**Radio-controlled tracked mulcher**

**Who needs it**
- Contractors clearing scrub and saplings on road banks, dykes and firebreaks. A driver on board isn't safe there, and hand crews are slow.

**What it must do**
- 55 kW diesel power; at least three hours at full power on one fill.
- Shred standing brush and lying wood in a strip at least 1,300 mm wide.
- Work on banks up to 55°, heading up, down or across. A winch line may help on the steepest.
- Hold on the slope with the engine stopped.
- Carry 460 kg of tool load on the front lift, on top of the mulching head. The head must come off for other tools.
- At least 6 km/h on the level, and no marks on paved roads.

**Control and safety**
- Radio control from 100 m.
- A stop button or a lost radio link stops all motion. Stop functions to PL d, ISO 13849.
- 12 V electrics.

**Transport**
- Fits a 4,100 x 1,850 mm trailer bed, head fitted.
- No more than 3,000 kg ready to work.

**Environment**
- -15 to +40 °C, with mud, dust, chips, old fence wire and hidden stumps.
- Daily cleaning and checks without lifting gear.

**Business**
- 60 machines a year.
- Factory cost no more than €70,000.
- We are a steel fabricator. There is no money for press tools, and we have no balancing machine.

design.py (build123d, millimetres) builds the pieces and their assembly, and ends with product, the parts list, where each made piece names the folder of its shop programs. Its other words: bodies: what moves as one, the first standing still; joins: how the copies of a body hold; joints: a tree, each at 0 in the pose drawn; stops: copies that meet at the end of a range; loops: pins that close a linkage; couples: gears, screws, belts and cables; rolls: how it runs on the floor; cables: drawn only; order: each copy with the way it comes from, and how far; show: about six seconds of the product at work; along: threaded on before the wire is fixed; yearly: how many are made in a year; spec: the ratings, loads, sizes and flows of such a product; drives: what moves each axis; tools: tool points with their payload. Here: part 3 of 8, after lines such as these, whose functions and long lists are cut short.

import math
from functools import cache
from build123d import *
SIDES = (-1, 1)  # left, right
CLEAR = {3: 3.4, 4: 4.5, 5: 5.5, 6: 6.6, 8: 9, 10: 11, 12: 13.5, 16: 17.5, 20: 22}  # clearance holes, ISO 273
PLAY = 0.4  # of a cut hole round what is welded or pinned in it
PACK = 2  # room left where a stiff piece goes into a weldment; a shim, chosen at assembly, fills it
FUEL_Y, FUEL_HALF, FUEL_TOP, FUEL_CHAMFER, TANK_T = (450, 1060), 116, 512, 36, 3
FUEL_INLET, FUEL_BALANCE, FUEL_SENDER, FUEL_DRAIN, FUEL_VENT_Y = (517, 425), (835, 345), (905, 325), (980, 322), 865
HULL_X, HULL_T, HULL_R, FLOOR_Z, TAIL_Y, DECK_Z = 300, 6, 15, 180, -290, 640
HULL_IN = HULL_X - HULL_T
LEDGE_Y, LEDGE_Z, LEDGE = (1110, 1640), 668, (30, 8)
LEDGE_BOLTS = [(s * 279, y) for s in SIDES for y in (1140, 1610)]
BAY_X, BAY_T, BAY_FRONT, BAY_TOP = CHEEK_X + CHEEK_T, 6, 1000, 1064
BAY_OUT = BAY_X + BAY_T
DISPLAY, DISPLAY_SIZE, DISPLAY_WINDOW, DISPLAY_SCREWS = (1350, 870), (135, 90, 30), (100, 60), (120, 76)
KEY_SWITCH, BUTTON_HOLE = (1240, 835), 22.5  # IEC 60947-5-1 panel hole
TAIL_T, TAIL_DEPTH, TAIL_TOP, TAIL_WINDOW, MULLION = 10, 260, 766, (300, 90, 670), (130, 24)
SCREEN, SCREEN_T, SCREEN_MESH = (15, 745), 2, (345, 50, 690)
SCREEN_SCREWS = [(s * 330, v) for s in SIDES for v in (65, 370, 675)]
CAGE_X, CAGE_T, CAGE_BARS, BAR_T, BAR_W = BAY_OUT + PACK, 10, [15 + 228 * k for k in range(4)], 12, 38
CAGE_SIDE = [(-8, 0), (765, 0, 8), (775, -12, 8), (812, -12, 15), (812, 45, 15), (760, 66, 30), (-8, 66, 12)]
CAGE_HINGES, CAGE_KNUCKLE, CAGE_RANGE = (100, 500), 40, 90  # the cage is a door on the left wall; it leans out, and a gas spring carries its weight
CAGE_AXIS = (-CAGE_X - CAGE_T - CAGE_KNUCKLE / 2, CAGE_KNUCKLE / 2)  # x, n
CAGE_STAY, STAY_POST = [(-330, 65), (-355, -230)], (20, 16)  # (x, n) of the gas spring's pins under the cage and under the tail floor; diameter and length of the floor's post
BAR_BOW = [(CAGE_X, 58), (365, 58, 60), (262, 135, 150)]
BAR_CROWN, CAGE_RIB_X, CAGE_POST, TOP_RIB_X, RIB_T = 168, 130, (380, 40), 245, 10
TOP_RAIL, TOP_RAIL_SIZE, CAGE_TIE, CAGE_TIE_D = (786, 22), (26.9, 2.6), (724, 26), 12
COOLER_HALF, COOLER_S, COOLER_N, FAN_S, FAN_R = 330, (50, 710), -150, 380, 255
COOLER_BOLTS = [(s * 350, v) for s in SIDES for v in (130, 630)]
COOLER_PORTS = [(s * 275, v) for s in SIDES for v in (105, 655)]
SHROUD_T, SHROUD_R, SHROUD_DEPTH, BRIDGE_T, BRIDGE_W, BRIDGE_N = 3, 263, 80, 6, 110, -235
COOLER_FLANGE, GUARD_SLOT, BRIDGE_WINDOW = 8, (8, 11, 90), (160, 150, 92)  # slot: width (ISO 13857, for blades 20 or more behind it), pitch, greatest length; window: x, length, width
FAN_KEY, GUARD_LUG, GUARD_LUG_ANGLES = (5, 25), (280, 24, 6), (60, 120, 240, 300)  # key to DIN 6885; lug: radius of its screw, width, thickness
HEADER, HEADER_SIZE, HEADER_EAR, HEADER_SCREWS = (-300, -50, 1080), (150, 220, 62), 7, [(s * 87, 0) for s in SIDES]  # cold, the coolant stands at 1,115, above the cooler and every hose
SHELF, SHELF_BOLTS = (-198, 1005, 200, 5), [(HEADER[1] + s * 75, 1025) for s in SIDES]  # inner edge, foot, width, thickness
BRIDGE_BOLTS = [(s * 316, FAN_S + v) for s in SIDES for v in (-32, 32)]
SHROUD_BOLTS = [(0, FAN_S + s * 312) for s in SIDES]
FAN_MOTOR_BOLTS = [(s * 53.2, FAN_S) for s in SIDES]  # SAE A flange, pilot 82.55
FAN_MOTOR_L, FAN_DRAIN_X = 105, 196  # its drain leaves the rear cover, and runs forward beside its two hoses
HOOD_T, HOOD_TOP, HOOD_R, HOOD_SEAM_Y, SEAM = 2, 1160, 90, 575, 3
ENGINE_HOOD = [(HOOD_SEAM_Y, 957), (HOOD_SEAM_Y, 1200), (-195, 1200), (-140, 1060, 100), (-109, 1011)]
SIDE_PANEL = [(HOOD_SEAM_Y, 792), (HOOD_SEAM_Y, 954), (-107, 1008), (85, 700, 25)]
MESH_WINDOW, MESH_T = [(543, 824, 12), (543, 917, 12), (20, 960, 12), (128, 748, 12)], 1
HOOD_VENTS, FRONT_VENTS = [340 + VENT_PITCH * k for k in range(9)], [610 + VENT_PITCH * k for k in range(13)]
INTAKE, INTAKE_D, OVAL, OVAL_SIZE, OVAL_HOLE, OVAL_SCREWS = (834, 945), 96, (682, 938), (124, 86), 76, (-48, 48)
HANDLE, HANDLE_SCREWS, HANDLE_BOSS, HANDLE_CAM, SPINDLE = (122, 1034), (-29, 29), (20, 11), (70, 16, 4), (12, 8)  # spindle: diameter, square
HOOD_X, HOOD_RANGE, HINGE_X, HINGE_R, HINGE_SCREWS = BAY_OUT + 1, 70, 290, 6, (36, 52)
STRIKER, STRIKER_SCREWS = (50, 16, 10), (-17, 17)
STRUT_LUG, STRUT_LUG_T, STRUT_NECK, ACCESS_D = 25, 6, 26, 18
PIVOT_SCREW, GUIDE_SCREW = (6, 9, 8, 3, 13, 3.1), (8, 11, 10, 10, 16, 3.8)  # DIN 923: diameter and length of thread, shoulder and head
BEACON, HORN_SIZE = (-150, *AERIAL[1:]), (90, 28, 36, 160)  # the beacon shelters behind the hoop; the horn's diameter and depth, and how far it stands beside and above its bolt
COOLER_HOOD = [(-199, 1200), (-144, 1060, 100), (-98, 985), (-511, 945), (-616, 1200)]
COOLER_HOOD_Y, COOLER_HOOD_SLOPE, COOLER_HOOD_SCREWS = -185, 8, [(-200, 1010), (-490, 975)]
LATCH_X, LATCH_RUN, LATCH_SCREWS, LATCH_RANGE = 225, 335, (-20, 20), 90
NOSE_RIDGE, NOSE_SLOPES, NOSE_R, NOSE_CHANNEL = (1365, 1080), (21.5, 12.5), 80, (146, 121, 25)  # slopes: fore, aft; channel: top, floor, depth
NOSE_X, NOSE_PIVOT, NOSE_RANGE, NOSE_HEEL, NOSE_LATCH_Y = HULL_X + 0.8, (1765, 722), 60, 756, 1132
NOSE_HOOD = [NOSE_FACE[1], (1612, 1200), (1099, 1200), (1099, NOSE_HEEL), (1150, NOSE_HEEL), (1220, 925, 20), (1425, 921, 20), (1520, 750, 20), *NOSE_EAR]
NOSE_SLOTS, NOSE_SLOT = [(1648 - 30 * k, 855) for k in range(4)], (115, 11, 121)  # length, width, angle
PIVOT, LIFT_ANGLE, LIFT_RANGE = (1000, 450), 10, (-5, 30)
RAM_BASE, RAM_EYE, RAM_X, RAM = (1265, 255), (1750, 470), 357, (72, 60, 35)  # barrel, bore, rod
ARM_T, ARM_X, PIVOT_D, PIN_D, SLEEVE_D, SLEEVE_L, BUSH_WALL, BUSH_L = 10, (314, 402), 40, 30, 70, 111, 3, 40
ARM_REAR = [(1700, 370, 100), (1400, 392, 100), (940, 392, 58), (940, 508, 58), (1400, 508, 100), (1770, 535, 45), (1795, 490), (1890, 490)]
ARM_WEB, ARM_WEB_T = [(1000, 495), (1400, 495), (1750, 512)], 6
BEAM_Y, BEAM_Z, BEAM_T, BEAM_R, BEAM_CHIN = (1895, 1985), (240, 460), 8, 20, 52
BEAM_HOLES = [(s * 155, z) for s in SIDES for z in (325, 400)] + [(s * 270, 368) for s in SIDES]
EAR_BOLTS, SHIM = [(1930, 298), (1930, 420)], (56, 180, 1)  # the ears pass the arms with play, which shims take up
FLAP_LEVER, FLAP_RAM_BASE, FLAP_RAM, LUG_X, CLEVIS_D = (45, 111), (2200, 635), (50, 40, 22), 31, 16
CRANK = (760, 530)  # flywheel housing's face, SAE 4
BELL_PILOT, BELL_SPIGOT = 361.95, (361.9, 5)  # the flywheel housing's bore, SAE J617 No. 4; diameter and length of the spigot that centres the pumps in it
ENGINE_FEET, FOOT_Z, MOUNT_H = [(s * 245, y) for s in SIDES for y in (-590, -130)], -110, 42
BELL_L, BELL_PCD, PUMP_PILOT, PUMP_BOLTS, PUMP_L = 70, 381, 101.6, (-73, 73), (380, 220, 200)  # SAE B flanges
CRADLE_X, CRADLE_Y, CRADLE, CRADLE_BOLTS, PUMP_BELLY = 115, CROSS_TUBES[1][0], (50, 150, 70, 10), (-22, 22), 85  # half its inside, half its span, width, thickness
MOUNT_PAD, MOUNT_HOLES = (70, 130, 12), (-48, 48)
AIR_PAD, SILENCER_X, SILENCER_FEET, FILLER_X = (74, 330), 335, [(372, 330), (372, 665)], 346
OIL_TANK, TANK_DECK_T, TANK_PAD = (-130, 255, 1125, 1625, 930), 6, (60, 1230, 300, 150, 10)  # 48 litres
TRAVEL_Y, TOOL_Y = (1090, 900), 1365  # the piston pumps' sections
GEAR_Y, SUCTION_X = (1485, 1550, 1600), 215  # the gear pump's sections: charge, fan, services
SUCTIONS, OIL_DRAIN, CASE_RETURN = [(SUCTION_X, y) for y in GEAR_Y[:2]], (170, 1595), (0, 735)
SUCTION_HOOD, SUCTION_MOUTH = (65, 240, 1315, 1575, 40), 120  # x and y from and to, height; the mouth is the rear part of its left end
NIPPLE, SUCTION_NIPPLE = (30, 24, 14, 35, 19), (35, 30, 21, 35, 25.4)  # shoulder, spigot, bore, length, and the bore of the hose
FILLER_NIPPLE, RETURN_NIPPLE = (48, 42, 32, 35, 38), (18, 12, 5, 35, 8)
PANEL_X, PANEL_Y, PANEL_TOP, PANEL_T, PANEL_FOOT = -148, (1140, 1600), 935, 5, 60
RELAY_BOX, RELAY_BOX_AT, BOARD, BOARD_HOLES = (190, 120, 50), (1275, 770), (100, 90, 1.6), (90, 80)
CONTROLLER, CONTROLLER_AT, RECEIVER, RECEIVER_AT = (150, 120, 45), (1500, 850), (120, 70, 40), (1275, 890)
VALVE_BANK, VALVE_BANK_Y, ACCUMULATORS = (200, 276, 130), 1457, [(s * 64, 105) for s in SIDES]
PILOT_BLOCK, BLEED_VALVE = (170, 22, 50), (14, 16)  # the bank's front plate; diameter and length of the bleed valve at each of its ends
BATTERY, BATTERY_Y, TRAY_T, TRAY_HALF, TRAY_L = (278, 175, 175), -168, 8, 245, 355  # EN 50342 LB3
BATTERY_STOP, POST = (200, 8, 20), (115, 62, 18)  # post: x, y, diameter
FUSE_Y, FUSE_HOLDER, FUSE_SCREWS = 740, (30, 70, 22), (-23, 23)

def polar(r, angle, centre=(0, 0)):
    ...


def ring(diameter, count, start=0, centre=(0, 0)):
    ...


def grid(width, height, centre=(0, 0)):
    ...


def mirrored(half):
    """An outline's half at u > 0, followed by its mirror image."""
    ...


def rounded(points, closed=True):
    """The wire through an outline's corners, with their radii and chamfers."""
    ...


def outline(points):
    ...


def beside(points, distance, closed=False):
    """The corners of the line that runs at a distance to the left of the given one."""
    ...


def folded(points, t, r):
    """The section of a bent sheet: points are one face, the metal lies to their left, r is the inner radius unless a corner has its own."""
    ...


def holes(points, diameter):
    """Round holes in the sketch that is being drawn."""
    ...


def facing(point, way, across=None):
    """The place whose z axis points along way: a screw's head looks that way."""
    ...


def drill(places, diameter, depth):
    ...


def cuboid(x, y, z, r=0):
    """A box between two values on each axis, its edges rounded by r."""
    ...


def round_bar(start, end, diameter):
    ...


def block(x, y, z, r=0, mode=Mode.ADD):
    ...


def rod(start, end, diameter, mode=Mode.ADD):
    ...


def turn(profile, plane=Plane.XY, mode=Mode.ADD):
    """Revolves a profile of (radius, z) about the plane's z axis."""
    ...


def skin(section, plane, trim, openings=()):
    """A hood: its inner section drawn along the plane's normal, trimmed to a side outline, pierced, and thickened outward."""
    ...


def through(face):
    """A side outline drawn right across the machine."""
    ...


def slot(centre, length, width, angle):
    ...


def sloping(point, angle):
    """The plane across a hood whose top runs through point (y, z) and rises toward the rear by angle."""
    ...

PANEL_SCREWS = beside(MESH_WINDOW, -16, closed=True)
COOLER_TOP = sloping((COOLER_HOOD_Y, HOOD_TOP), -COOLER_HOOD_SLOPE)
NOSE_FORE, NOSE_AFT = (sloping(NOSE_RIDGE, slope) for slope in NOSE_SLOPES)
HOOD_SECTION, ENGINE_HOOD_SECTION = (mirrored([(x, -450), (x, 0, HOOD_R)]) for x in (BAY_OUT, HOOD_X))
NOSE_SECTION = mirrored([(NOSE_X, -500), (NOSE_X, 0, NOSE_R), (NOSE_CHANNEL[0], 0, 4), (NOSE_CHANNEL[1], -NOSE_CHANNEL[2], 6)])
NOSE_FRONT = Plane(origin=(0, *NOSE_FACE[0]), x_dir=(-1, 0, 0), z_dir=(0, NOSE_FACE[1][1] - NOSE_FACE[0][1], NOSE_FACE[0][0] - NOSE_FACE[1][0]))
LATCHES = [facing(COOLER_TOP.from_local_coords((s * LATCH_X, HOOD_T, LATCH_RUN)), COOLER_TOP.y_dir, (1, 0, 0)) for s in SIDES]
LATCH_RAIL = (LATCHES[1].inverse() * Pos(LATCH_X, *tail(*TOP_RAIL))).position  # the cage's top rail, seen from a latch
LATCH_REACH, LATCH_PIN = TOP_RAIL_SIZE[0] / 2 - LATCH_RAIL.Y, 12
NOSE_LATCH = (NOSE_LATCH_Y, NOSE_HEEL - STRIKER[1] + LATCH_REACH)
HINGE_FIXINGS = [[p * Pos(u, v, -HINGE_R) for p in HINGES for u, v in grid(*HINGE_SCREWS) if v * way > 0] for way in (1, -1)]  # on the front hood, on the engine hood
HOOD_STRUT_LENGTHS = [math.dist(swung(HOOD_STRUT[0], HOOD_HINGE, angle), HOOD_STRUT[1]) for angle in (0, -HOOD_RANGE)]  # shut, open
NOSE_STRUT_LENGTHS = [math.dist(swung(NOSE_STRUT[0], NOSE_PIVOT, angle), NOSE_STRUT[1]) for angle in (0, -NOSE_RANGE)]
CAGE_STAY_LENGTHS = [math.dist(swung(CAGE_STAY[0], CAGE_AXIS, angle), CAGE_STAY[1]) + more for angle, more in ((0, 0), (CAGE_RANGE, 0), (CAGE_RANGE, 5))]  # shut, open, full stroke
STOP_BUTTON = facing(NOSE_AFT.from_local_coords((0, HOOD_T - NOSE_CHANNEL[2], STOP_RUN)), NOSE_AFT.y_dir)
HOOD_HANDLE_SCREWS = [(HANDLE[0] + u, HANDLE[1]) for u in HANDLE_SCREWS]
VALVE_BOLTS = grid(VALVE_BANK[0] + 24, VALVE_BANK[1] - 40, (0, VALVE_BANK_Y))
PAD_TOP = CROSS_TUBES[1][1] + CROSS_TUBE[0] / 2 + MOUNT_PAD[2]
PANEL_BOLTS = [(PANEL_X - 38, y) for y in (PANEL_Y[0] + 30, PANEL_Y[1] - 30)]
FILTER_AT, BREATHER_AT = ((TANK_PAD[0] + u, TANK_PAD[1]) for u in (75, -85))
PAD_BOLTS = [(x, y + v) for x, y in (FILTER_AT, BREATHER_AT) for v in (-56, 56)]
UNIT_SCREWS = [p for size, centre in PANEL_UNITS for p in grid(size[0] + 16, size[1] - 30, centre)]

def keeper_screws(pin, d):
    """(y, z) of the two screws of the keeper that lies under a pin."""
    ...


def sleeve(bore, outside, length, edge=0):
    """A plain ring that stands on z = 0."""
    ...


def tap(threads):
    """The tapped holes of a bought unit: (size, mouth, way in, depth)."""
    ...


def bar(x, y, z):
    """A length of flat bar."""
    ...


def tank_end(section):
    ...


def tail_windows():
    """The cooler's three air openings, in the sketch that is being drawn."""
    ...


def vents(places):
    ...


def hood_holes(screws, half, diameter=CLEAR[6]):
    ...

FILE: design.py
def make_engine_hood():
    with BuildPart() as part:
        add(skin(ENGINE_HOOD_SECTION, sloping((500, HOOD_TOP), 0), outline(ENGINE_HOOD), vents(HOOD_VENTS)))
        hood_holes(HOOD_HANDLE_SCREWS, HOOD_X)
        hood_holes([HANDLE], HOOD_X, HANDLE_BOSS[0] + PLAY)
        drill(HINGE_FIXINGS[1], CLEAR[6], 2 * HOOD_T)
    return part.part


def make_cooler_hood():
    with BuildPart() as part:
        add(skin(HOOD_SECTION, COOLER_TOP, outline(COOLER_HOOD)))
        hood_holes(COOLER_HOOD_SCREWS, BAY_OUT)
        drill([latch * Pos(u, 0, 0) for latch in LATCHES for u in LATCH_SCREWS], CLEAR[6], 2 * HOOD_T)
    return part.part


def make_side_panel():
    with BuildPart() as part:
        with BuildSketch(Plane.YZ):
            add(outline(SIDE_PANEL))
            add(outline(MESH_WINDOW), mode=Mode.SUBTRACT)
            holes(PANEL_SCREWS, CLEAR[6])
        extrude(amount=HOOD_T / 2, both=True)
    return part.part


def make_side_mesh():
    with BuildPart() as part:  # woven wire, drawn without its openings
        with BuildSketch(Plane.YZ):
            add(outline([(*p, 12) for p in beside(MESH_WINDOW, -27, closed=True)]))
            holes(PANEL_SCREWS, CLEAR[6])
        extrude(amount=MESH_T / 2, both=True)
    return part.part


def nose_part(way):
    """What lies behind (1) or before (-1) the mitred seam of the nose hood."""
    seam = sloping(NOSE_RIDGE, sum(NOSE_SLOPES) / 2).offset(-way * 0.1)
    return Solid.make_box(2000, 2000, 1000, Plane(seam.from_local_coords((-1000, -1000, -1000 * (way < 0))), seam.x_dir, seam.z_dir))


def make_nose_hood_fore():
    with BuildPart() as part:
        add(skin(NOSE_SECTION, NOSE_FORE, outline(NOSE_HOOD), [nose_part(1), *(through(slot(p, *NOSE_SLOT)) for p in NOSE_SLOTS)]))
        hood_holes([NOSE_PIVOT], NOSE_X, PIVOT_SCREW[2] + PLAY)
    return part.part


def make_nose_hood_aft():
    with BuildPart() as part:
        add(skin(NOSE_SECTION, NOSE_AFT, outline(NOSE_HOOD), [nose_part(-1)]))
        drill([STOP_BUTTON], BUTTON_HOLE, 2 * HOOD_T)
        hood_holes([(NOSE_LATCH[0] + u, NOSE_LATCH[1]) for u in LATCH_SCREWS], NOSE_X)
    return part.part


def make_nose_face():
    """The dark front of the nose hood, set 4 behind its rim."""
    room = Solid.extrude(NOSE_FORE * outline(NOSE_SECTION), -NOSE_FORE.z_dir * 800)
    cut = NOSE_FRONT.offset(-4) * outline([(400, 8), (400, 400), (-400, 400), (-400, 8)])
    with BuildPart() as part:
        extrude(NOSE_FRONT.to_local_coords(cut.intersect(room).faces()[0]), amount=HOOD_T, dir=(0, 0, -1))
    return part.part


def make_nose_lip():
    return bar(2 * NOSE_X, 16, 4)


def make_hood_handle():
    """The dish of a quarter-turn latch."""
    with BuildPart() as part:
        with BuildSketch():
            RectangleRounded(76, 36, 4)
            holes([(u, 0) for u in HANDLE_SCREWS], CLEAR[6])
        extrude(amount=6)
        rod((0, 0, 0), (0, 0, -HANDLE_BOSS[1]), HANDLE_BOSS[0])
        block((-20, 20), (-15, 15), (1.5, 8), mode=Mode.SUBTRACT)
        Hole(SPINDLE[0] / 2 + 0.05)
    return part.part


CAM_SEAT = -HANDLE_BOSS[1] - 0.1
WING_THREADS = [(5, (0, 0, CAM_SEAT - HANDLE_CAM[2] + 0.5), (0, 0, 1), 10)]


def make_handle_wing():
    d, square = SPINDLE
    with BuildPart() as part:
        rod((0, 0, CAM_SEAT), (0, 0, 3), d)
        block((-14, 14), (-4.5, 4.5), (1.6, 20), 1)
        block((-square / 2, square / 2), (-square / 2, square / 2), (WING_THREADS[0][1][2], CAM_SEAT))
        tap(WING_THREADS)
    return part.part


def make_handle_cam():
    """Shut, it lies under the striker."""
    length, width, t = HANDLE_CAM
    with BuildPart() as part:
        with BuildSketch(Plane.XY.offset(CAM_SEAT)):
            add(outline([(-width / 2, -width / 2, 4), (length, -width / 2, 4), (length, width / 2, 4), (-width / 2, width / 2, 4)]))
            Rectangle(SPINDLE[1] + 0.1, SPINDLE[1] + 0.1, mode=Mode.SUBTRACT)
        extrude(amount=-t)
    return part.part


def make_striker():
    with BuildPart() as part:
        Box(*STRIKER, align=(Align.CENTER, Align.CENTER, Align.MIN))
        drill([Pos(u, 0, 0) for u in STRIKER_SCREWS], CLEAR[6], STRIKER[2] + 1)
    return part.part


def hinge_leaf(way, knuckles):
    """A leaf that lies toward way along y, with its knuckles about the x axis."""
    plate = (-HINGE_R, 3 - HINGE_R)
    block((-30, 30), sorted((way * 8, way * 40)), plate)
    for a, b in knuckles:
        block((a, b), sorted((way * 2, way * 8)), plate)
        rod((a, 0, 0), (b, 0, 0), 2 * HINGE_R - 1)
    drill([Pos(u, v, -HINGE_R) for u, v in grid(*HINGE_SCREWS) if v * way > 0], CLEAR[6], 4)


def make_hinge_base():
    with BuildPart() as part:
        hinge_leaf(1, [(-30, -15), (15, 30)])
        rod((-15, 0, 0), (15, 0, 0), 6)
    return part.part


def make_hinge_leaf():
    with BuildPart() as part:
        hinge_leaf(-1, [(-14.9, 14.9)])
        rod((-15, 0, 0), (15, 0, 0), 6.1, Mode.SUBTRACT)
    return part.part


def make_strut_lug():
    with BuildPart() as part:
        with BuildSketch():
            add(outline([(-STRUT_LUG, -20), (12, -11, 10), (12, 11, 10), (-STRUT_LUG, 20)]))
            holes([(0, 0)], PIVOT_SCREW[0])
        extrude(amount=-STRUT_LUG_T)
    return part.part


def strut_eye(z, way):
    """A gas strut's flat eye at z, with its neck toward way."""
    with BuildSketch(Plane.YZ) as blade:
        add(slot((0, z + way * (STRUT_NECK - 4) / 2), STRUT_NECK + 12, 16, 90))
        holes([(0, z)], PIVOT_SCREW[2] + 0.2)
    extrude(blade.sketch, amount=PIVOT_SCREW[3] / 2 - 0.1, both=True)


def strut_tube(lengths):
    """Along z from its eye; the piston meets its gland when the hood is open."""
    gland = 50 + lengths[1] - lengths[0]
    with BuildPart() as part:
        turn([(0, STRUT_NECK), (9, STRUT_NECK, 2), (9, gland + 25, 2), (4.05, gland + 25), (4.05, gland), (7.5, gland), (7.5, 35), (0, 35)])
        strut_eye(0, 1)
    return part.part


def strut_rod(lengths):
    end = lengths[0] - STRUT_NECK
    with BuildPart() as part:
        turn([(0, 40), (7.45, 40), (7.45, 50), (4, 50), (4, end + 2), (0, end + 2)])
        strut_eye(lengths[0], -1)
    return part.part


def make_hood_strut_tube():
    return strut_tube(HOOD_STRUT_LENGTHS)


def make_hood_strut_rod():
    return strut_rod(HOOD_STRUT_LENGTHS)


def make_nose_strut_tube():
    return strut_tube(NOSE_STRUT_LENGTHS)


def make_nose_strut_rod():
    return strut_rod(NOSE_STRUT_LENGTHS)


def make_hood_latch():
    """The base of a draw latch."""
    with BuildPart() as part:
        with BuildSketch():
            RectangleRounded(58, 40, 6)
            holes([(u, 0) for u in LATCH_SCREWS], CLEAR[6])
        extrude(amount=3)
        for s in SIDES:
            block(sorted((s * 8.1, s * 12)), (-9, 9), (2, 20))
        rod((-12, 0, LATCH_PIN), (12, 0, LATCH_PIN), 6)
    return part.part


def make_latch_hook():
    """Shut, it lies over the cage's top rail, or under the nose hood's striker."""
    top = LATCH_RAIL.Z + TOP_RAIL_SIZE[0] / 2
    with BuildPart() as part:  # lever, over-centre link and hook are drawn as one
        rod((-8, 0, LATCH_PIN), (8, 0, LATCH_PIN), 16)
        block((-8, 8), (-LATCH_REACH - 22, 0), (top, top + 4))
        block((-8, 8), (-LATCH_REACH - 5, -LATCH_REACH), (LATCH_RAIL.Z - 2, top))
        rod((-9, 0, LATCH_PIN), (9, 0, LATCH_PIN), 6.1, Mode.SUBTRACT)
    return part.part


# Cage and screen


def make_screen():
    """The frame of the mesh; it swings with the cage, and shuts on the tail wall."""
    with BuildPart() as part:
        with BuildSketch():
            add(outline(mirrored([(CAGE_X, SCREEN[0], 10), (CAGE_X, SCREEN[1], 70)])))
            tail_windows()
            holes(SCREEN_SCREWS, CLEAR[6])
        extrude(amount=SCREEN_T)
    return part.part


def make_screen_mesh():
    half, low, high = SCREEN_MESH
    with BuildPart() as part:  # woven wire, drawn without its openings
        with BuildSketch():
            add(outline(mirrored([(half, low, 5), (half, high, 5)])))
            holes(SCREEN_SCREWS, CLEAR[6])
        extrude(amount=MESH_T)
    return part.part


def make_cage_knuckle():
    with BuildPart() as part:
        Box(CAGE_KNUCKLE, 2 * LUG_X - RIB_T - PACK, CAGE_KNUCKLE)
        drill([Rot(90, 0, 0)], CLEVIS_D + 0.5, LUG_X)
    return part.part


def make_cage_lug():
    """The open cage stops on its heel."""
    wall, heel = -CAGE_AXIS[0] - BAY_OUT, CAGE_KNUCKLE / 2
    eye_r = heel - 2
    with BuildPart() as part:
        with BuildSketch(Plane.XZ):
            add(outline([(wall, -26), (wall, -95), (15, -95), (-42, -10, 20), (-42, heel, 3), (-22, heel), (-eye_r, eye_r), (eye_r, eye_r, eye_r - 1), (eye_r, -26, 3)]))
            holes([(0, 0)], CLEVIS_D + PLAY)
        extrude(amount=RIB_T / 2, both=True)
    return part.part


def stay_post(length):
    return sleeve(8, STAY_POST[0], length)


def make_stay_post():
    return stay_post(STAY_POST[1])


def make_cage_stud():
    return stay_post(STAY_POST[1] + CAGE_BARS[0] - BAR_T / 2)


def stay_eye(z):
    half = GUIDE_SCREW[3] / 2 - 0.1
    rod((-half, 0, z), (half, 0, z), 20)
    drill([facing((0, 0, z), (1, 0, 0))], GUIDE_SCREW[2] + 0.2, 2 * half)


def make_cage_stay_tube():
    """A gas traction spring, along z from its eye on the hull: it pulls the cage shut as hard as the cage's weight opens it, and damps its swing."""
    gland = 50 + CAGE_STAY_LENGTHS[2] - CAGE_STAY_LENGTHS[0]
    with BuildPart() as part:
        turn([(0, 7), (4, 7), (4, STRUT_NECK), (11, STRUT_NECK, 2), (11, gland + 60, 2), (4.05, gland + 60), (4.05, gland), (9.5, gland), (9.5, 35), (0, 35)])
        stay_eye(0)
    return part.part


def make_cage_stay_rod():
    end = CAGE_STAY_LENGTHS[0]
    with BuildPart() as part:
        turn([(0, 40), (9.45, 40), (9.45, 50), (4, 50), (4, end - 7), (0, end - 7)])
        stay_eye(end)
    return part.part


def make_cage_side():
    with BuildPart() as part:
        with BuildSketch(Plane.YZ):
            add(outline(CAGE_SIDE))
        extrude(amount=CAGE_T / 2, both=True)
    return part.part


def make_cage_bar():
    outside = [*BAR_BOW, (0, BAR_CROWN, 900), *mirrored(BAR_BOW)[len(BAR_BOW):]]
    with BuildPart() as part:
        with BuildSketch(Plane.XZ):
            add(outline(outside + [(p[0], p[1] - BAR_W, *p[2:]) for p in reversed(outside)]))
        extrude(amount=BAR_T / 2, both=True)
    return part.part


def bow(x):
    """How far the bars stand out of the tail at x."""
    return BAR_CROWN + (BAR_BOW[-1][1] - BAR_CROWN) * x / BAR_BOW[-1][0] - 6


def make_cage_rib():
    return bar(RIB_T * 2, CAGE_BARS[1] - CAGE_BARS[0] - BAR_T, 25)


def top_rib(x):
    foot, (s, n) = CAGE_BARS[-1] + BAR_T / 2, TOP_RAIL
    with BuildPart() as part:
        with BuildSketch(Plane.YZ):
            add(outline([(foot, bow(x) - 30), (foot, bow(x) - 2), (foot + 18, bow(x) - 2, 10), (s + 23, n + 16, 20), (s + 23, n - 23, 20), (s - 23, n - 23, 20), (s - 23, n + 18, 10)]))
            holes([TOP_RAIL], TOP_RAIL_SIZE[0] + PLAY)
        extrude(amount=RIB_T / 2, both=True)
    return part.part


def make_top_rib_middle():
    return top_rib(0)


def make_top_rib_outer():
    return top_rib(TOP_RIB_X)


def make_top_rail():
    d, wall = TOP_RAIL_SIZE
    return sleeve(d - 2 * wall, d, 2 * CAGE_X)


def make_cage_tie():
    with BuildPart() as part:
        Cylinder(CAGE_TIE_D / 2, 2 * CAGE_X)
    return part.part


# Cooling

COOLER_THREADS = [(8, (*p, COOLER_N), (0, 0, 1), 20) for p in BRIDGE_BOLTS + SHROUD_BOLTS]


def make_cooler():
    """Water and oil cores side by side, in a frame that is also the fan's plenum."""
    low, high = COOLER_S
    with BuildPart() as part:
        block((-COOLER_HALF, COOLER_HALF), COOLER_S, (COOLER_N, -TAIL_T))
        block((-COOLER_HALF - 38, COOLER_HALF + 38), (low + 40, high - 40), (-TAIL_T - COOLER_FLANGE, -TAIL_T))
        rod((0, FAN_S, COOLER_N), (0, FAN_S, -116), 2 * SHROUD_R, Mode.SUBTRACT)
        with BuildSketch(Plane.XY.offset(-TAIL_T)):
            with Locations((0, FAN_S)), GridLocations(0, 28, 1, 20):
                Rectangle(580, 18)
        extrude(amount=-120, mode=Mode.SUBTRACT)
        for x, s in COOLER_PORTS:
            rod((x, s, COOLER_N), (x, s, COOLER_N - 35), 36)
        drill([Pos(*p, -TAIL_T) for p in COOLER_BOLTS], CLEAR[8], COOLER_FLANGE + 1)
        tap(COOLER_THREADS)
    return part.part


def make_shroud_plate():
    with BuildPart() as part:
        with BuildSketch():
            with Locations((0, FAN_S)):
                add(outline([(a * COOLER_HALF, b * COOLER_HALF, -165) for a, b in ((1, 1), (-1, 1), (-1, -1), (1, -1))]))
                Circle(SHROUD_R, mode=Mode.SUBTRACT)
            holes(BRIDGE_BOLTS + SHROUD_BOLTS, CLEAR[8])
        extrude(amount=-SHROUD_T)
    return part.part


def make_shroud_ring():
    with BuildPart() as part:
        with BuildSketch(Plane.XZ):
            Polygon((SHROUD_R, 0), (SHROUD_R + HOOD_T, 0), (SHROUD_R + HOOD_T, -SHROUD_DEPTH), (SHROUD_R, -SHROUD_DEPTH), align=None)
        revolve(axis=Axis.Z, revolution_arc=359.9)
    return part.part


def make_fan_bridge():
    foot = COOLER_N - SHROUD_T
    with BuildPart() as part:
        with BuildSketch(Plane.XZ):
            add(folded(mirrored([(COOLER_HALF + 4, foot), (274, foot), (274, BRIDGE_N)]), BRIDGE_T, 8))
        extrude(amount=BRIDGE_W / 2 + 10, both=True)
        drill([Pos(x, s - FAN_S, foot) for x, s in BRIDGE_BOLTS], CLEAR[8], BRIDGE_T + 1)
        drill([Pos(x, 0, BRIDGE_N) for x, s in FAN_MOTOR_BOLTS], CLEAR[10], BRIDGE_T + 1)
        drill([Pos(0, 0, BRIDGE_N)], 82.55 + PLAY, BRIDGE_T + 1)
        with BuildSketch(Plane.XY.offset(BRIDGE_N)):
            with GridLocations(2 * BRIDGE_WINDOW[0], 0, 2, 1):
                RectangleRounded(*BRIDGE_WINDOW[1:], 12)
        extrude(amount=-BRIDGE_T, mode=Mode.SUBTRACT)
    return part.part


def make_fan_guard():
    """Its rim lies on the shroud ring, screwed to four lugs."""
    width, pitch, longest = GUARD_SLOT
    web, slots, rows = pitch - width, [], (SHROUD_R - 2 * width) // pitch
    for v in (pitch * k for k in range(-rows, rows + 1)):
        inner, outer = 72 * (abs(v) < 50), math.sqrt((SHROUD_R - 6) ** 2 - v ** 2)
        count = math.ceil((outer - inner) / longest)
        step = (outer - inner) / count
        slots += [slot((s * (inner + (k + 0.5) * step), v), step - web, width, 0) for k in range(count) for s in SIDES]
    with BuildPart() as part:
        with BuildSketch():
            Circle(SHROUD_R + HOOD_T)
            add([slot(polar(GUARD_LUG[0] - GUARD_LUG[1] / 2, angle), 2 * GUARD_LUG[1], GUARD_LUG[1], angle) for angle in GUARD_LUG_ANGLES])
            holes([polar(GUARD_LUG[0], angle) for angle in GUARD_LUG_ANGLES], CLEAR[6])
            Circle(15, mode=Mode.SUBTRACT)
            add(slots, mode=Mode.SUBTRACT)
            holes([(x, 0) for x, s in FAN_MOTOR_BOLTS], CLEAR[10])
        extrude(amount=HOOD_T)
    return part.part


def make_guard_lug():
    r, width, t = GUARD_LUG
    with BuildPart() as part:
        with BuildSketch():
            add(slot((r - width / 2, 0), 2 * width, width, 0))
            Circle(SHROUD_R + HOOD_T, mode=Mode.SUBTRACT)
            holes([(r, 0)], 6)
        extrude(amount=t)
    return part.part


def make_fan_motor():
    with BuildPart() as part:
        with BuildSketch():
            SlotOverall(132, 90)
            holes([(x, 0) for x, s in FAN_MOTOR_BOLTS], CLEAR[10])
        extrude(amount=-10)
        rod((0, 0, 0), (0, 0, 6), 82.55)
        block((-42, 42), (-50, 50), (-FAN_MOTOR_L, -6), 8)
        turn([(0, 6), (10.05, 6), (10.05, -20), (25.1, -20), (25.1, -60), (0, -60)], mode=Mode.SUBTRACT)
    return part.part


def make_header_tank():
    """It stands on its shelf, z = 0, close under the engine hood."""
    w, length, h = HEADER_SIZE
    with BuildPart() as part:
        block((-w / 2, w / 2), (-length / 2, length / 2), (0, h), 12)
        block((-w / 2 - 22, w / 2 + 22), (-15, 15), (0, HEADER_EAR))
        rod((20, 40, h), (20, 40, h + 12), 50)  # pressure cap
        drill([Pos(*p, 0) for p in HEADER_SCREWS], CLEAR[6], HEADER_EAR + 1)
    return part.part


def make_header_shelf():
    edge, foot, width, t = SHELF
    with BuildPart() as part:
        with BuildSketch(Plane.XZ):
            add(folded([(edge, HEADER[2]), (-BAY_X, HEADER[2]), (-BAY_X, foot)], t, 8))
        extrude(amount=width / 2, both=True)
        drill([facing((-BAY_X, y - HEADER[1], z), (1, 0, 0)) for y, z in SHELF_BOLTS], CLEAR[6], t + 1)
        drill([Pos(HEADER[0] + u, v, HEADER[2]) for u, v in HEADER_SCREWS], 6, t + 1)
    return part.part


def make_fan_shaft():
    with BuildPart() as part:
        turn([(0, -59.9), (25, -59.9), (25, -20.1), (10, -20.1), (10, 40), (8, 40), (8, 69, -0.5), (6, 69), (6, 87, -1), (0, 87)])
        block((5, 10), (-FAN_KEY[0] / 2, FAN_KEY[0] / 2), (42, 42 + FAN_KEY[1]))
    return part.part


def make_fan():
    with BuildPart() as part:
        Cylinder(80, 30, align=(Align.CENTER, Align.CENTER, Align.MIN))
        blade = Pos(0, 0, 15) * Rot(22, 0, 0) * Solid.extrude(Pos(0, 0, -2) * outline([(68, -30), (FAN_R - 6, -50, 15), (FAN_R - 6, 50, 15), (68, 30)]), (0, 0, 4))
        with PolarLocations(0, 7):
            add(blade)
        Hole(8)
        block((0, 10.3), (-FAN_KEY[0] / 2, FAN_KEY[0] / 2), (0, 30), mode=Mode.SUBTRACT)
    return part.part


# Power pack

FLYWHEEL_BOLTS, BELL_BOLTS = ring(244.5, 6), ring(BELL_PCD, 12, 15)  # SAE J620 size 8 and SAE J617 size 4, with metric screws
AIR_BOLTS = [(0, AIR_PAD[0] + v) for v in (-100, 100)]
ENGINE_THREADS = [(10, (x, -25, z), (0, -1, 0), 22) for x, z in FLYWHEEL_BOLTS] + [(10, (x, 0, z), (0, -1, 0), 22) for x, z in BELL_BOLTS] + [(8, (*p, AIR_PAD[1]), (0, 0, -1), 12) for p in AIR_BOLTS]
TURBO = (185, -350, 310)
ALONG = Plane(origin=(0, 0, 0), x_dir=(1, 0, 0), z_dir=(0, 1, 0))  # a profile's z along the crankshaft


def make_engine():
    """Four-cylinder turbo diesel; the origin is the crankshaft at the flywheel housing's face."""
    cylinders = [-515 + 110 * k for k in range(4)]
    with BuildPart() as part:
        turn([(0, -80), (202, -80, -20), (202, 0), (BELL_PILOT / 2, 0), (BELL_PILOT / 2, -25), (0, -25)], ALONG)  # flywheel in its housing
        turn([(0, -70), (30, -70), (30, -55), (60, -55, 16), (60, -15, 16), (28, -15), (28, 15), (58, 15, 14), (58, 50, 14), (26, 50), (26, 70), (0, 70)], Plane(TURBO, (1, 0, 0), (0, 1, 0)))
        extrude(Plane.XZ.offset(672) * outline([(118, -190, 77), (42, 310, 57), (-228, 192, 34)]), amount=18, dir=(0, -1, 0))  # auxiliary belt
        add([
            cuboid((-135, 135), (-620, -70), (-100, 270), 14),  # crankcase
            cuboid((-150, 150), (-590, -130), (-205, -85), 22),  # deep sump for slopes
            cuboid((-125, 125), (-610, -90), (260, 385), 10),  # cylinder head
            cuboid((-100, 100), (-595, -105), (360, 445), 22),  # rocker cover
            *(round_bar((0, y, 440), (0, y, 468), 32) for y in cylinders),  # injectors
            *(round_bar((-120, y, 330), (-165, y, 330), 30) for y in cylinders),  # inlet runners
            *(round_bar((120, y, 300), (150, y, 300), 44) for y in cylinders),  # exhaust runners
            cuboid((-200, -150), (-560, -140), (295, 365), 18),  # inlet manifold
            cuboid((-120, 120), (-655, -610), (-80, 300), 14),  # timing case
            round_bar((0, -650, 0), (0, -700, 0), 150),  # crankshaft pulley
            round_bar((0, -650, 220), (0, -700, 220), 110),  # water pump
            round_bar((-168, -520, 170), (-168, -665, 170), 118),  # alternator
            round_bar((-168, -660, 170), (-168, -700, 170), 64),
            round_bar((-168, -75, 40), (-168, -310, 40), 100),  # starter and its solenoid
            round_bar((-168, -170, 105), (-168, -290, 105), 50),
            round_bar((130, -440, 60), (222, -440, 60), 92),  # oil filter
            round_bar((170, -240, 60), (170, -240, 200), 84),  # fuel filter with its lift pump
            cuboid((-165, -130), (-480, -330), (130, 250), 6),  # engine controller
            round_bar((-70, -600, 345), (-70, -665, 345), 38),  # thermostat outlet
            round_bar((95, -650, 200), (95, -668, 200), 38),  # water inlet
            *(cuboid(sorted((x * 0.5, x * 1.14)), (y - 30, y + 30), (FOOT_Z, FOOT_Z + 12)) for x, y in ENGINE_FEET),
            *(cuboid(sorted((x * 0.5, x * 0.88)), (y - 8, y + 8), (FOOT_Z + 6, FOOT_Z + 60)) for x, y in ENGINE_FEET),
            cuboid((-50, 50), (-110, AIR_PAD[0] + 115), (AIR_PAD[1] - 12, AIR_PAD[1])),  # air cleaner's bracket
        ])
        drill([Pos(*p, FOOT_Z) for p in ENGINE_FEET], CLEAR[12], 13)
        tap(ENGINE_THREADS)
    return part.part


MOUNT_THREADS = [(12, (0, 0, MOUNT_H), (0, 0, -1), 24)]


def make_engine_mount():
    with BuildPart() as part:
        with BuildSketch():
            SlotOverall(126, 66, rotation=90)
            holes([(0, v) for v in MOUNT_HOLES], CLEAR[10])
        extrude(amount=4)
        turn([(0, 0), (33, 0), (33, 20), (26, MOUNT_H), (0, MOUNT_H)])
        tap(MOUNT_THREADS)
    return part.part


def make_coupling():
    with BuildPart() as part:
        turn([(11, 0), (131.75, 0), (131.75, 10), (105, 10), (105, 35, -5), (38, 35), (38, 65), (11, 65)])
        drill([Pos(*p, 0) for p in FLYWHEEL_BOLTS], CLEAR[10], 11)
    return part.part


def pump_threads(z):
    return [(12, (x, 0, z), (0, 0, -1), 20) for x in PUMP_BOLTS]


def make_bell_housing():
    spigot, length = BELL_SPIGOT
    with BuildPart() as part:
        turn([(165, -length), (spigot / 2, -length, -1), (spigot / 2, 0), (202, 0), (202, 12), (176, 12), (172, 30), (105, BELL_L), (PUMP_PILOT / 2, BELL_L), (PUMP_PILOT / 2, BELL_L - 24),
              (120, BELL_L - 24), (165, 18)])
        drill([Pos(*p, 0) for p in BELL_BOLTS], CLEAR[10], 13)
        tap(pump_threads(BELL_L))
    return part.part


def pump(length, shaft, sections, last=False):
    """A pump along z from its SAE B flange, y pointing down; each section has its ports and, except in the last pump, its servo block."""
    with BuildPart() as part:
        with BuildSketch():
            SlotOverall(176, 120)
            holes([(x, 0) for x in PUMP_BOLTS], CLEAR[12])
        extrude(amount=14)
        turn([(0, -shaft), (11, -shaft, -1), (11, -9), (PUMP_PILOT / 2, -9, -1), (PUMP_PILOT / 2, 0), (0, 0)])
        block((-58, 58), (-60, 60) if last else (-80, PUMP_BELLY), (10, length - (0 if last else 26)), 12)
        for z in sections:
            if not last:
                block((-45, 45), (-118, -70), (z - 45, z + 45), 5)
                rod((-85, -98, z), (85, -98, z), 36)  # proportional solenoids
            for y in (-40, 40):
                rod((-76, y, z), (76, y, z), 34)
        if not last:
            with BuildSketch(Plane.XY.offset(length)):
                SlotOverall(176, 120)
            extrude(amount=-30)
            turn([(0, length - 40), (11, length - 40), (11, length - 10), (PUMP_PILOT / 2, length - 10), (PUMP_PILOT / 2, length), (0, length)], mode=Mode.SUBTRACT)
            tap(pump_threads(length))
    return part.part


CRADLE_THREADS = [(12, (x, PUMP_BELLY, CRADLE_Y - CRANK[0] - BELL_L), (0, -1, 0), 24) for x in CRADLE_BOLTS]


def make_travel_pump():
    with BuildPart() as part:
        add(pump(PUMP_L[0], 75, (70, 260)))
        tap(CRADLE_THREADS)
    return part.part


def make_pump_cradle():
    """Stands on two mounts under the pumps' mass centre: the six mounts carry 50 to 65 kg each, and the SAE B flange less than 50 N m."""
    inside, span, width, t = CRADLE
    rise = CRANK[1] - PUMP_BELLY - t - PAD_TOP - MOUNT_H
    with BuildPart() as part:
        with BuildSketch(Plane.XZ):
            add(folded(mirrored([(-span, 0), (-inside, 0), (-inside, rise)]), t, 12))
        extrude(amount=width / 2, both=True)
        drill([*(Pos(s * CRADLE_X, 0, 0) for s in SIDES), *(Pos(x, 0, rise) for x in CRADLE_BOLTS)], CLEAR[12], t + 1)
    return part.part


def make_tool_pump():
    return pump(PUMP_L[1], 38, [TOOL_Y - CRANK[0] - BELL_L - PUMP_L[0]])


def make_gear_pump():
    return pump(PUMP_L[2], 38, [y - CRANK[0] - BELL_L - sum(PUMP_L[:2]) for y in GEAR_Y], last=True)


def make_air_cleaner():
    z = INTAKE[1] - CRANK[1] - AIR_PAD[1]
    with BuildPart() as part:
        turn([(0, -415), (45, -415), (45, -400), (32, -385), (32, -215), (78, -200), (78, -160), (75, -160), (75, 215, 15), (0, 215)], Plane((0, 0, z), (0, 1, 0), (1, 0, 0)))
        block((-25, 25), (-113, 113), (0, 5))
        block((-25, 25), (-55, 55), (0, z))
        rod((TURBO[0] - 15, 0, z), (TURBO[0] - 15, -95, z), 52)
        block((-140, 125), (-68, 68), (z + 10, z + 82), 10)  # clipped lid: the element comes out upward and aft, through the open engine hood
        drill([Pos(x, y - AIR_PAD[0], 0) for x, y in AIR_BOLTS], CLEAR[8], 6)
    return part.part

def make_silencer():
    """Oxidation catalyst and silencer, with its bellows elbow and feet; in the hull's frame."""
    y, z = CRANK[0] + TURBO[1] - 70, CRANK[1] + TURBO[2]
    with BuildPart() as part:
        turn([(0, y - 10), (30, y - 10), (78, y + 20), (78, 735, 15), (0, 735)], Plane((SILENCER_X + 2, 0, z), (1, 0, 0), (0, 1, 0)))
        bend = (SILENCER_X + 2 - TURBO[0]) / 2
        sweep(Plane((TURBO[0], y, z), z_dir=(0, 1, 0)) * Face(Wire.make_circle(28)),
              Pos(0, 0, z) * rounded([(TURBO[0], y), (TURBO[0], y - 30 - bend, bend), (SILENCER_X + 2, y - 30 - bend, bend), (SILENCER_X + 2, y)], closed=False))
        rod((SILENCER_X, OVAL[0], z), (SILENCER_X, OVAL[0], OVAL[1] + 32), 70)
        rod((SILENCER_X, *OVAL), (BAY_X - 3, *OVAL), 54)
        for x, v in SILENCER_FEET:
            block((SILENCER_X - 25, x + 25), (v - 15, v + 45), (DECK_Z, DECK_Z + 5))
            block((SILENCER_X - 25, x + 25), (v + 39, v + 45), (DECK_Z, z - 40))
        drill([Pos(*p, DECK_Z) for p in SILENCER_FEET], CLEAR[8], 6)
    return part.part


def oval_flange(bore):
    with BuildSketch() as flange:
        add(slot((0, 0), OVAL_SIZE[0] - 8, OVAL_SIZE[1] - 8, 90))
        holes([(0, v) for v in OVAL_SCREWS], CLEAR[6])
        if bore:
            Circle(bore / 2, mode=Mode.SUBTRACT)
    return flange.sketch


def make_tail_pipe_flange():
    with BuildPart() as part:
        extrude(oval_flange(60 + PLAY), amount=2)
    return part.part


def make_tail_pipe():
    return sleeve(56, 60, 60)


FILLER_WAY = Vector(OVAL[0] - FUEL_INLET[0], FUEL_INLET[1] - OVAL[1]).normalized()
FILLER_ELBOW = Vector(0, 0, FILLER_X - BAY_OUT)
FILLER_END = FILLER_ELBOW + FILLER_WAY * 48


def make_fuel_filler():
    """The tanks breathe through their roll-over vents, so the cap is tight."""
    with BuildPart() as part:
        extrude(oval_flange(0), amount=2)
        turn([(0, FILLER_ELBOW.Z - 24), (21, FILLER_ELBOW.Z - 24, 4), (21, -10), (28, -6), (28, 4), (33, 4), (33, 22, 5), (0, 22)])
        rod(FILLER_ELBOW, FILLER_END, FILLER_NIPPLE[4])
    return part.part


# Oil tank, valves and electrics

TANK_Z = LEDGE_Z + TANK_DECK_T
OIL_SECTION = [(OIL_TANK[1], TANK_Z), (OIL_TANK[1], OIL_TANK[4]), (OIL_TANK[0], OIL_TANK[4]), (OIL_TANK[0], TANK_Z)]
DECK_SLOT = (-230, 1511, 30, 120, 12)  # x, y, width, length, corner


def make_tank_deck():
    with BuildPart() as part:
        with BuildSketch():
            add(outline(mirrored([(HULL_IN - 2, LEDGE_Y[0], 10), (HULL_IN - 2, LEDGE_Y[1], 10)])))
            holes(LEDGE_BOLTS, CLEAR[8])
            holes(PANEL_BOLTS, 6)
            holes(SUCTIONS, SUCTION_NIPPLE[1] + PLAY)
            holes([OIL_DRAIN], CLEAR[16])
            with Locations(DECK_SLOT[:2]):
                RectangleRounded(*DECK_SLOT[2:], mode=Mode.SUBTRACT)
        extrude(amount=TANK_DECK_T)
    return part.part


def make_oil_shell():
    with BuildPart() as part:
        with BuildSketch(Plane.XZ.offset(-OIL_TANK[3])):
            add(folded(OIL_SECTION, TANK_T, 5))
        extrude(amount=OIL_TANK[3] - OIL_TANK[2])
        drill([Pos(*p, OIL_TANK[4]) for p in (FILTER_AT, BREATHER_AT)], 76, TANK_T + 1)
    return part.part


def make_oil_end():
    return tank_end(OIL_SECTION)


def make_oil_back():
    """The pumps' cases drain in here, under the oil."""
    with BuildPart() as part:
        add(tank_end(OIL_SECTION))
        drill([facing((CASE_RETURN[0], 0, CASE_RETURN[1]), (0, 1, 0))], NIPPLE[1] + PLAY, TANK_T)
    return part.part


def make_tank_pad():
    with BuildPart() as part:
        with BuildSketch():
            with Locations(TANK_PAD[:2]):
                RectangleRounded(*TANK_PAD[2:4], 15)
            holes([FILTER_AT, BREATHER_AT], 76)
            holes(PAD_BOLTS, 8)
        extrude(amount=TANK_PAD[4])
    return part.part


def make_suction_hood():
    """Covers both outlets, so that they draw from the middle of the floor, at 0.3 m/s, and away from the return filter."""
    left, right, rear, front, height = SUCTION_HOOD
    with BuildPart() as part:
        with BuildSketch(Plane.YZ.offset(left)):
            add(folded([(front, 0), (front, height), (rear, height), (rear, 0)], TANK_T, 5))
        extrude(amount=right - left)
    return part.part


def make_suction_end():
    return bar(TANK_T, SUCTION_HOOD[3] - SUCTION_HOOD[2], SUCTION_HOOD[4])


def make_suction_baffle():
    return bar(TANK_T, SUCTION_HOOD[3] - SUCTION_HOOD[2] - SUCTION_MOUTH, SUCTION_HOOD[4])


def tank_fitting(profile):
    with BuildPart() as part:
        with BuildSketch():
            SlotOverall(136, 96, rotation=90)
            holes([(0, v) for v in (-56, 56)], CLEAR[8])
        extrude(amount=8)
        turn(profile)
    return part.part


def make_return_filter():
    with BuildPart() as part:
        add(tank_fitting([(0, -190), (36, -190, 10), (36, 0), (45, 0), (45, 62, 8), (0, 62)]))
        rod((0, 0, 32), (62, 0, 32), 36)
    return part.part


def make_breather():
    return tank_fitting([(0, -90), (25, -90), (25, 0), (25, 20), (38, 20), (38, 55, 10), (0, 55)])


VALVE_SECTIONS, VALVE_PORTS = {name: -92 + 46 * k for k, name in enumerate(("fan", "cartridges", "lift", "flap", "spare"))}, (42, 14)
VALVE_THREADS = [(18, (x, VALVE_BANK[1] / 2, z), (0, -1, 0), 16) for x, z in ACCUMULATORS]


def make_valve_bank():
    """Brakes, second speed and tensioners have a gallery of their own, fed by the charge pump alone. Through the belly hatches, a bleed valve lets each track go slack."""
    (w, length, h), half, (t, high) = VALVE_BANK, PILOT_BLOCK[0] / 2, PILOT_BLOCK[1:]
    with BuildPart() as part:
        block((-w / 2 + 40, w / 2 - 40), (-length / 2, length / 2), (0, h), 4)
        for s in SIDES:
            block((-w / 2 - 24, w / 2 + 24), (s * (length / 2 - 20) - 14, s * (length / 2 - 20) + 14), (0, 10))
        block((-half, half), (length / 2 - t, length / 2), (h - high, h))
        rod((-half - BLEED_VALVE[1], (length - t) / 2, h - high / 2), (half + BLEED_VALVE[1], (length - t) / 2, h - high / 2), BLEED_VALVE[0])
        for y in VALVE_SECTIONS.values():
            rod((-w / 2, y, 60), (w / 2, y, 60), 38)  # solenoids
            for x in mirrored([(u,) for u in VALVE_PORTS]):
                rod((*x, y, h), (*x, y, h + 12), 22)
        drill([Pos(x, y - VALVE_BANK_Y, 0) for x, y in VALVE_BOLTS], CLEAR[6], 11)
        tap(VALVE_THREADS)
    return part.part


def make_accumulator():
    with BuildPart() as part:
        turn([(0, -14), (9, -14, -1), (9, 0), (18, 0), (18, 15), (60, 15, 48), (60, 155, 48), (0, 155)])
    return part.part


def make_battery():
    (w, depth, h), (x, y, d) = BATTERY, POST
    with BuildPart() as part:
        block((-w / 2, w / 2), (-depth / 2, depth / 2), (0, h), 4)
        for s in SIDES:
            block((s * x - 25, s * x + 25), (35, depth), (h - 24, h), mode=Mode.SUBTRACT)
            rod((s * x, y, h - 24), (s * x, y, h - 5), d)
    return part.part


def make_battery_fuse():
    """Terminal clamp and fuse under one insulating cover; the origin is the top of the post."""
    with BuildPart() as part:
        block((-14, 14), (-14, 65), (-17, 6), 3)
        rod((0, 0, -17), (0, 0, 0), POST[2], Mode.SUBTRACT)
    return part.part


def make_feed_fuse():
    w, length, h = FUSE_HOLDER
    with BuildPart() as part:
        with BuildSketch():
            SlotOverall(w + 30, 14)
            holes([(u, 0) for u in FUSE_SCREWS], CLEAR[5])
        extrude(amount=4)
        block((-w / 2, w / 2), (-length / 2, length / 2), (0, h), 2)
    return part.part


def make_electrics_panel():
    with BuildPart() as part:
        with BuildSketch(Plane.XZ.offset(-PANEL_Y[1])):
            add(folded([(PANEL_X - PANEL_FOOT, TANK_Z), (PANEL_X + PANEL_T, TANK_Z), (PANEL_X + PANEL_T, PANEL_TOP)], PANEL_T, 6))
        extrude(amount=PANEL_Y[1] - PANEL_Y[0])
        drill([Pos(*p, TANK_Z) for p in PANEL_BOLTS], CLEAR[6], PANEL_T + 1)
        drill([facing((PANEL_X, *p), (1, 0, 0)) for p in UNIT_SCREWS], 5, PANEL_T + 1)
    return part.part


def flanged_box(size):
    """A sealed unit that stands on z = 0, with a fixing ear at each end."""
    w, h, depth = size
    with BuildPart() as part:
        with BuildSketch():
            RectangleRounded(w + 30, h - 14, 5)
            holes(grid(w + 16, h - 30), CLEAR[5])
        extrude(amount=6)
        with BuildSketch():
            RectangleRounded(w, h, 6)
        extrude(amount=depth)
    return part.part


def make_controller():
    w, h, depth = CONTROLLER
    with BuildPart() as part:
        add(flanged_box(CONTROLLER))
        for k in range(7):
            block((-62 + 20 * k, -58 + 20 * k), (-50, 50), (depth, depth + 6))
        block((-65, 65), (-h / 2 - 22, -h / 2 + 2), (10, 40), 2)  # keyed 56-way plug
    return part.part


def make_receiver():
    w, h, depth = RECEIVER
    with BuildPart() as part:
        add(flanged_box(RECEIVER))
        rod((-w / 2, 0, 24), (-w / 2 - 22, 0, 24), 20)  # keyed plug
        rod((40, h / 2, 24), (40, h / 2 + 22, 24), 14)  # TNC plug of the aerial's lead
    return part.part


BOARD_Z, LID_SCREWS = 10, grid(RELAY_BOX[0] - 16, RELAY_BOX[1] - 16)
GLAND_Z, GLAND_ROWS = 18, (-24, 0, 24)
GLANDS = [facing((s * RELAY_BOX[0] / 2, v, GLAND_Z), (s, 0, 0)) for s in SIDES for v in GLAND_ROWS]
RELAY_BOX_THREADS = [(3, (*p, BOARD_Z), (0, 0, -1), 7) for p in grid(*BOARD_HOLES)] + [(4, (*p, RELAY_BOX[2]), (0, 0, -1), 12) for p in LID_SCREWS]
GLAND_THREADS = [(16, tuple(g.position), tuple(-g.z_axis.direction), 4) for g in GLANDS]


def make_relay_box():
    w, h, depth = RELAY_BOX
    with BuildPart() as part:
        add(flanged_box(RELAY_BOX))
        block((-w / 2 + 4, w / 2 - 4), (-h / 2 + 4, h / 2 - 4), (3, depth), mode=Mode.SUBTRACT)
        for x, y in grid(*BOARD_HOLES):
            rod((x, y, 2), (x, y, BOARD_Z), 7)
        for x, y in LID_SCREWS:
            rod((x, y, 2), (x, y, depth), 12)
        tap(RELAY_BOX_THREADS + GLAND_THREADS)
    return part.part


def make_relay_box_lid():
    with BuildPart() as part:
        with BuildSketch():
            RectangleRounded(*RELAY_BOX[:2], 6)
            holes(LID_SCREWS, CLEAR[4])
        extrude(amount=4)
    return part.part


def make_gland():
    with BuildPart() as part:
        with BuildSketch():
            RegularPolygon(9.5, 6, major_radius=False)
        extrude(amount=3.5)
        turn([(0, -8), (8, -8), (8, 0), (7.6, 0), (7.6, 5.5), (10.6, 5.5), (10.6, 19), (7.6, 25), (0, 25)])
        Hole(4.5)
    return part.part


def make_relay_board():
    """Fuses, and the two stop relays in series that feed every valve coil and the engine's run input."""
    with BuildPart() as part:
        with BuildSketch():
            Rectangle(*BOARD[:2])
            holes(grid(*BOARD_HOLES), 3.2)
        extrude(amount=BOARD[2])
    return part.part


DISPLAY_THREADS = [(4, (*p, 0), (0, 0, -1), 11) for p in grid(*DISPLAY_SCREWS)]


def make_display():
    w, h, depth = DISPLAY_SIZE
    with BuildPart() as part:
        with BuildSketch():
            RectangleRounded(w, h, 6)
        extrude(amount=-depth)
        tap(DISPLAY_THREADS)
    return part.part


def panel_switch(head):
    """A switch for a 22 mm panel hole; the panel's face is z = 0."""
    with BuildPart() as part:
        turn([(0, -45), (9.5, -45), (9.5, -16), (11, -16), (11, 0), *head])
    return part.part


def make_stop_button():
    return panel_switch([(15, 0), (15, 14), (9, 14), (9, 20), (21, 20), (21, 34, 8), (0, 34)])


def make_key_switch():
    with BuildPart() as part:
        add(panel_switch([(15, 0), (15, 5, -2), (0, 5)]))
    return part.part


def make_isolator():
    with BuildPart() as part:
        add(panel_switch([(20, 0), (20, 10, 3), (0, 10)]))
        block((-19, 19), (-5, 5), (8, 26), 3)
    return part.part


def make_aerial():
    with BuildPart() as part:
        turn([(0, -16), (11, -16, -1), (11, 0), (20, 0), (20, 30, 8), (9, 45), (6, 175, 5), (0, 175)])
    return part.part


def make_beacon():
    """Flashes while the radio is in command."""
    with BuildPart() as part:
        turn([(0, -16), (11, -16, -1), (11, 0), (30, 0), (30, 10), (27, 10), (25, 42, 10), (0, 42)])
    return part.part


def make_horn():
    """Sounds through the left side mesh: from the transmitter's button, and by itself before the engine or the rotor starts."""
    d, depth, aside, above = HORN_SIZE
    with BuildPart() as part:
        with BuildSketch(Plane.XZ):
            add(folded([(-aside, above + 12), (-aside, 0), (12, 0)], 3, 4))
        extrude(amount=12, both=True)
        turn([(0, 0), (d / 4, 0), (d / 2, depth / 2), (d / 2, depth, 4), (0, depth)], Plane((-aside, 0, above), z_dir=(-1, 0, 0)))
        Hole(CLEAR[8] / 2, 4)
    return part.part


# Lift


def beam_profile(inset):
    """The cross member's section, or a line inside it."""
    (rear, front), (low, high) = BEAM_Y, BEAM_Z
    return [(rear + 10, high - inset), (front - inset, high - inset, BEAM_R + BEAM_T - inset), (front - inset, low + inset, BEAM_CHIN + BEAM_T - inset), (rear, low + inset)]


def lift_arm(inset):
    front = beam_profile(inset)
    with BuildSketch() as arm:
        add(outline(ARM_REAR + ([(BEAM_Y[0] - 2, BEAM_Z[1] - inset)] + front[1:] if inset else front)))
        holes([PIVOT], SLEEVE_D + PLAY)
        holes([RAM_EYE], PIN_D + PLAY)
        if not inset:
            holes(EAR_BOLTS, CLEAR[20])
            holes(keeper_screws(RAM_EYE, PIN_D), 8)
    with BuildPart() as part:
        extrude(Plane.YZ * arm.sketch, amount=ARM_T / 2, both=True)
    return part.part


def make_outer_arm():
    return lift_arm(0)


def make_inner_arm():
    return lift_arm(BEAM_T)


def make_arm_web():
    """Closes an arm's two plates into a channel over its cylinder, which carries the head across a slope."""
    with BuildPart() as part:
        with BuildSketch(Plane.YZ):
            add(folded(ARM_WEB, ARM_WEB_T, HULL_R))
        extrude(amount=(ARM_X[1] - ARM_X[0] - ARM_T) / 2, both=True)
    return part.part


def make_cross_member():
    (rear, front), (low, high) = BEAM_Y, BEAM_Z
    with BuildPart() as part:
        with BuildSketch(Plane.YZ):
            add(folded([(rear, low), (front, low, BEAM_CHIN), (front, high), (rear + 10, high)], BEAM_T, BEAM_R))
        extrude(amount=ARM_X[1] - ARM_T / 2, both=True)
        drill([facing((x, front, z), (0, 1, 0)) for x, z in BEAM_HOLES], CLEAR[16], BEAM_T + 1)
    return part.part


def make_pivot_sleeve():
    """Both sleeves are bored in line once the lift frame is welded. Grease goes in between the two bushes."""
    with BuildPart() as part:
        add(sleeve(PIVOT_D + 2 * BUSH_WALL, SLEEVE_D, SLEEVE_L, 1))
        rod((PIVOT_D / 2, 0, SLEEVE_L / 2), (SLEEVE_D, 0, SLEEVE_L / 2), 6, Mode.SUBTRACT)
    return part.part
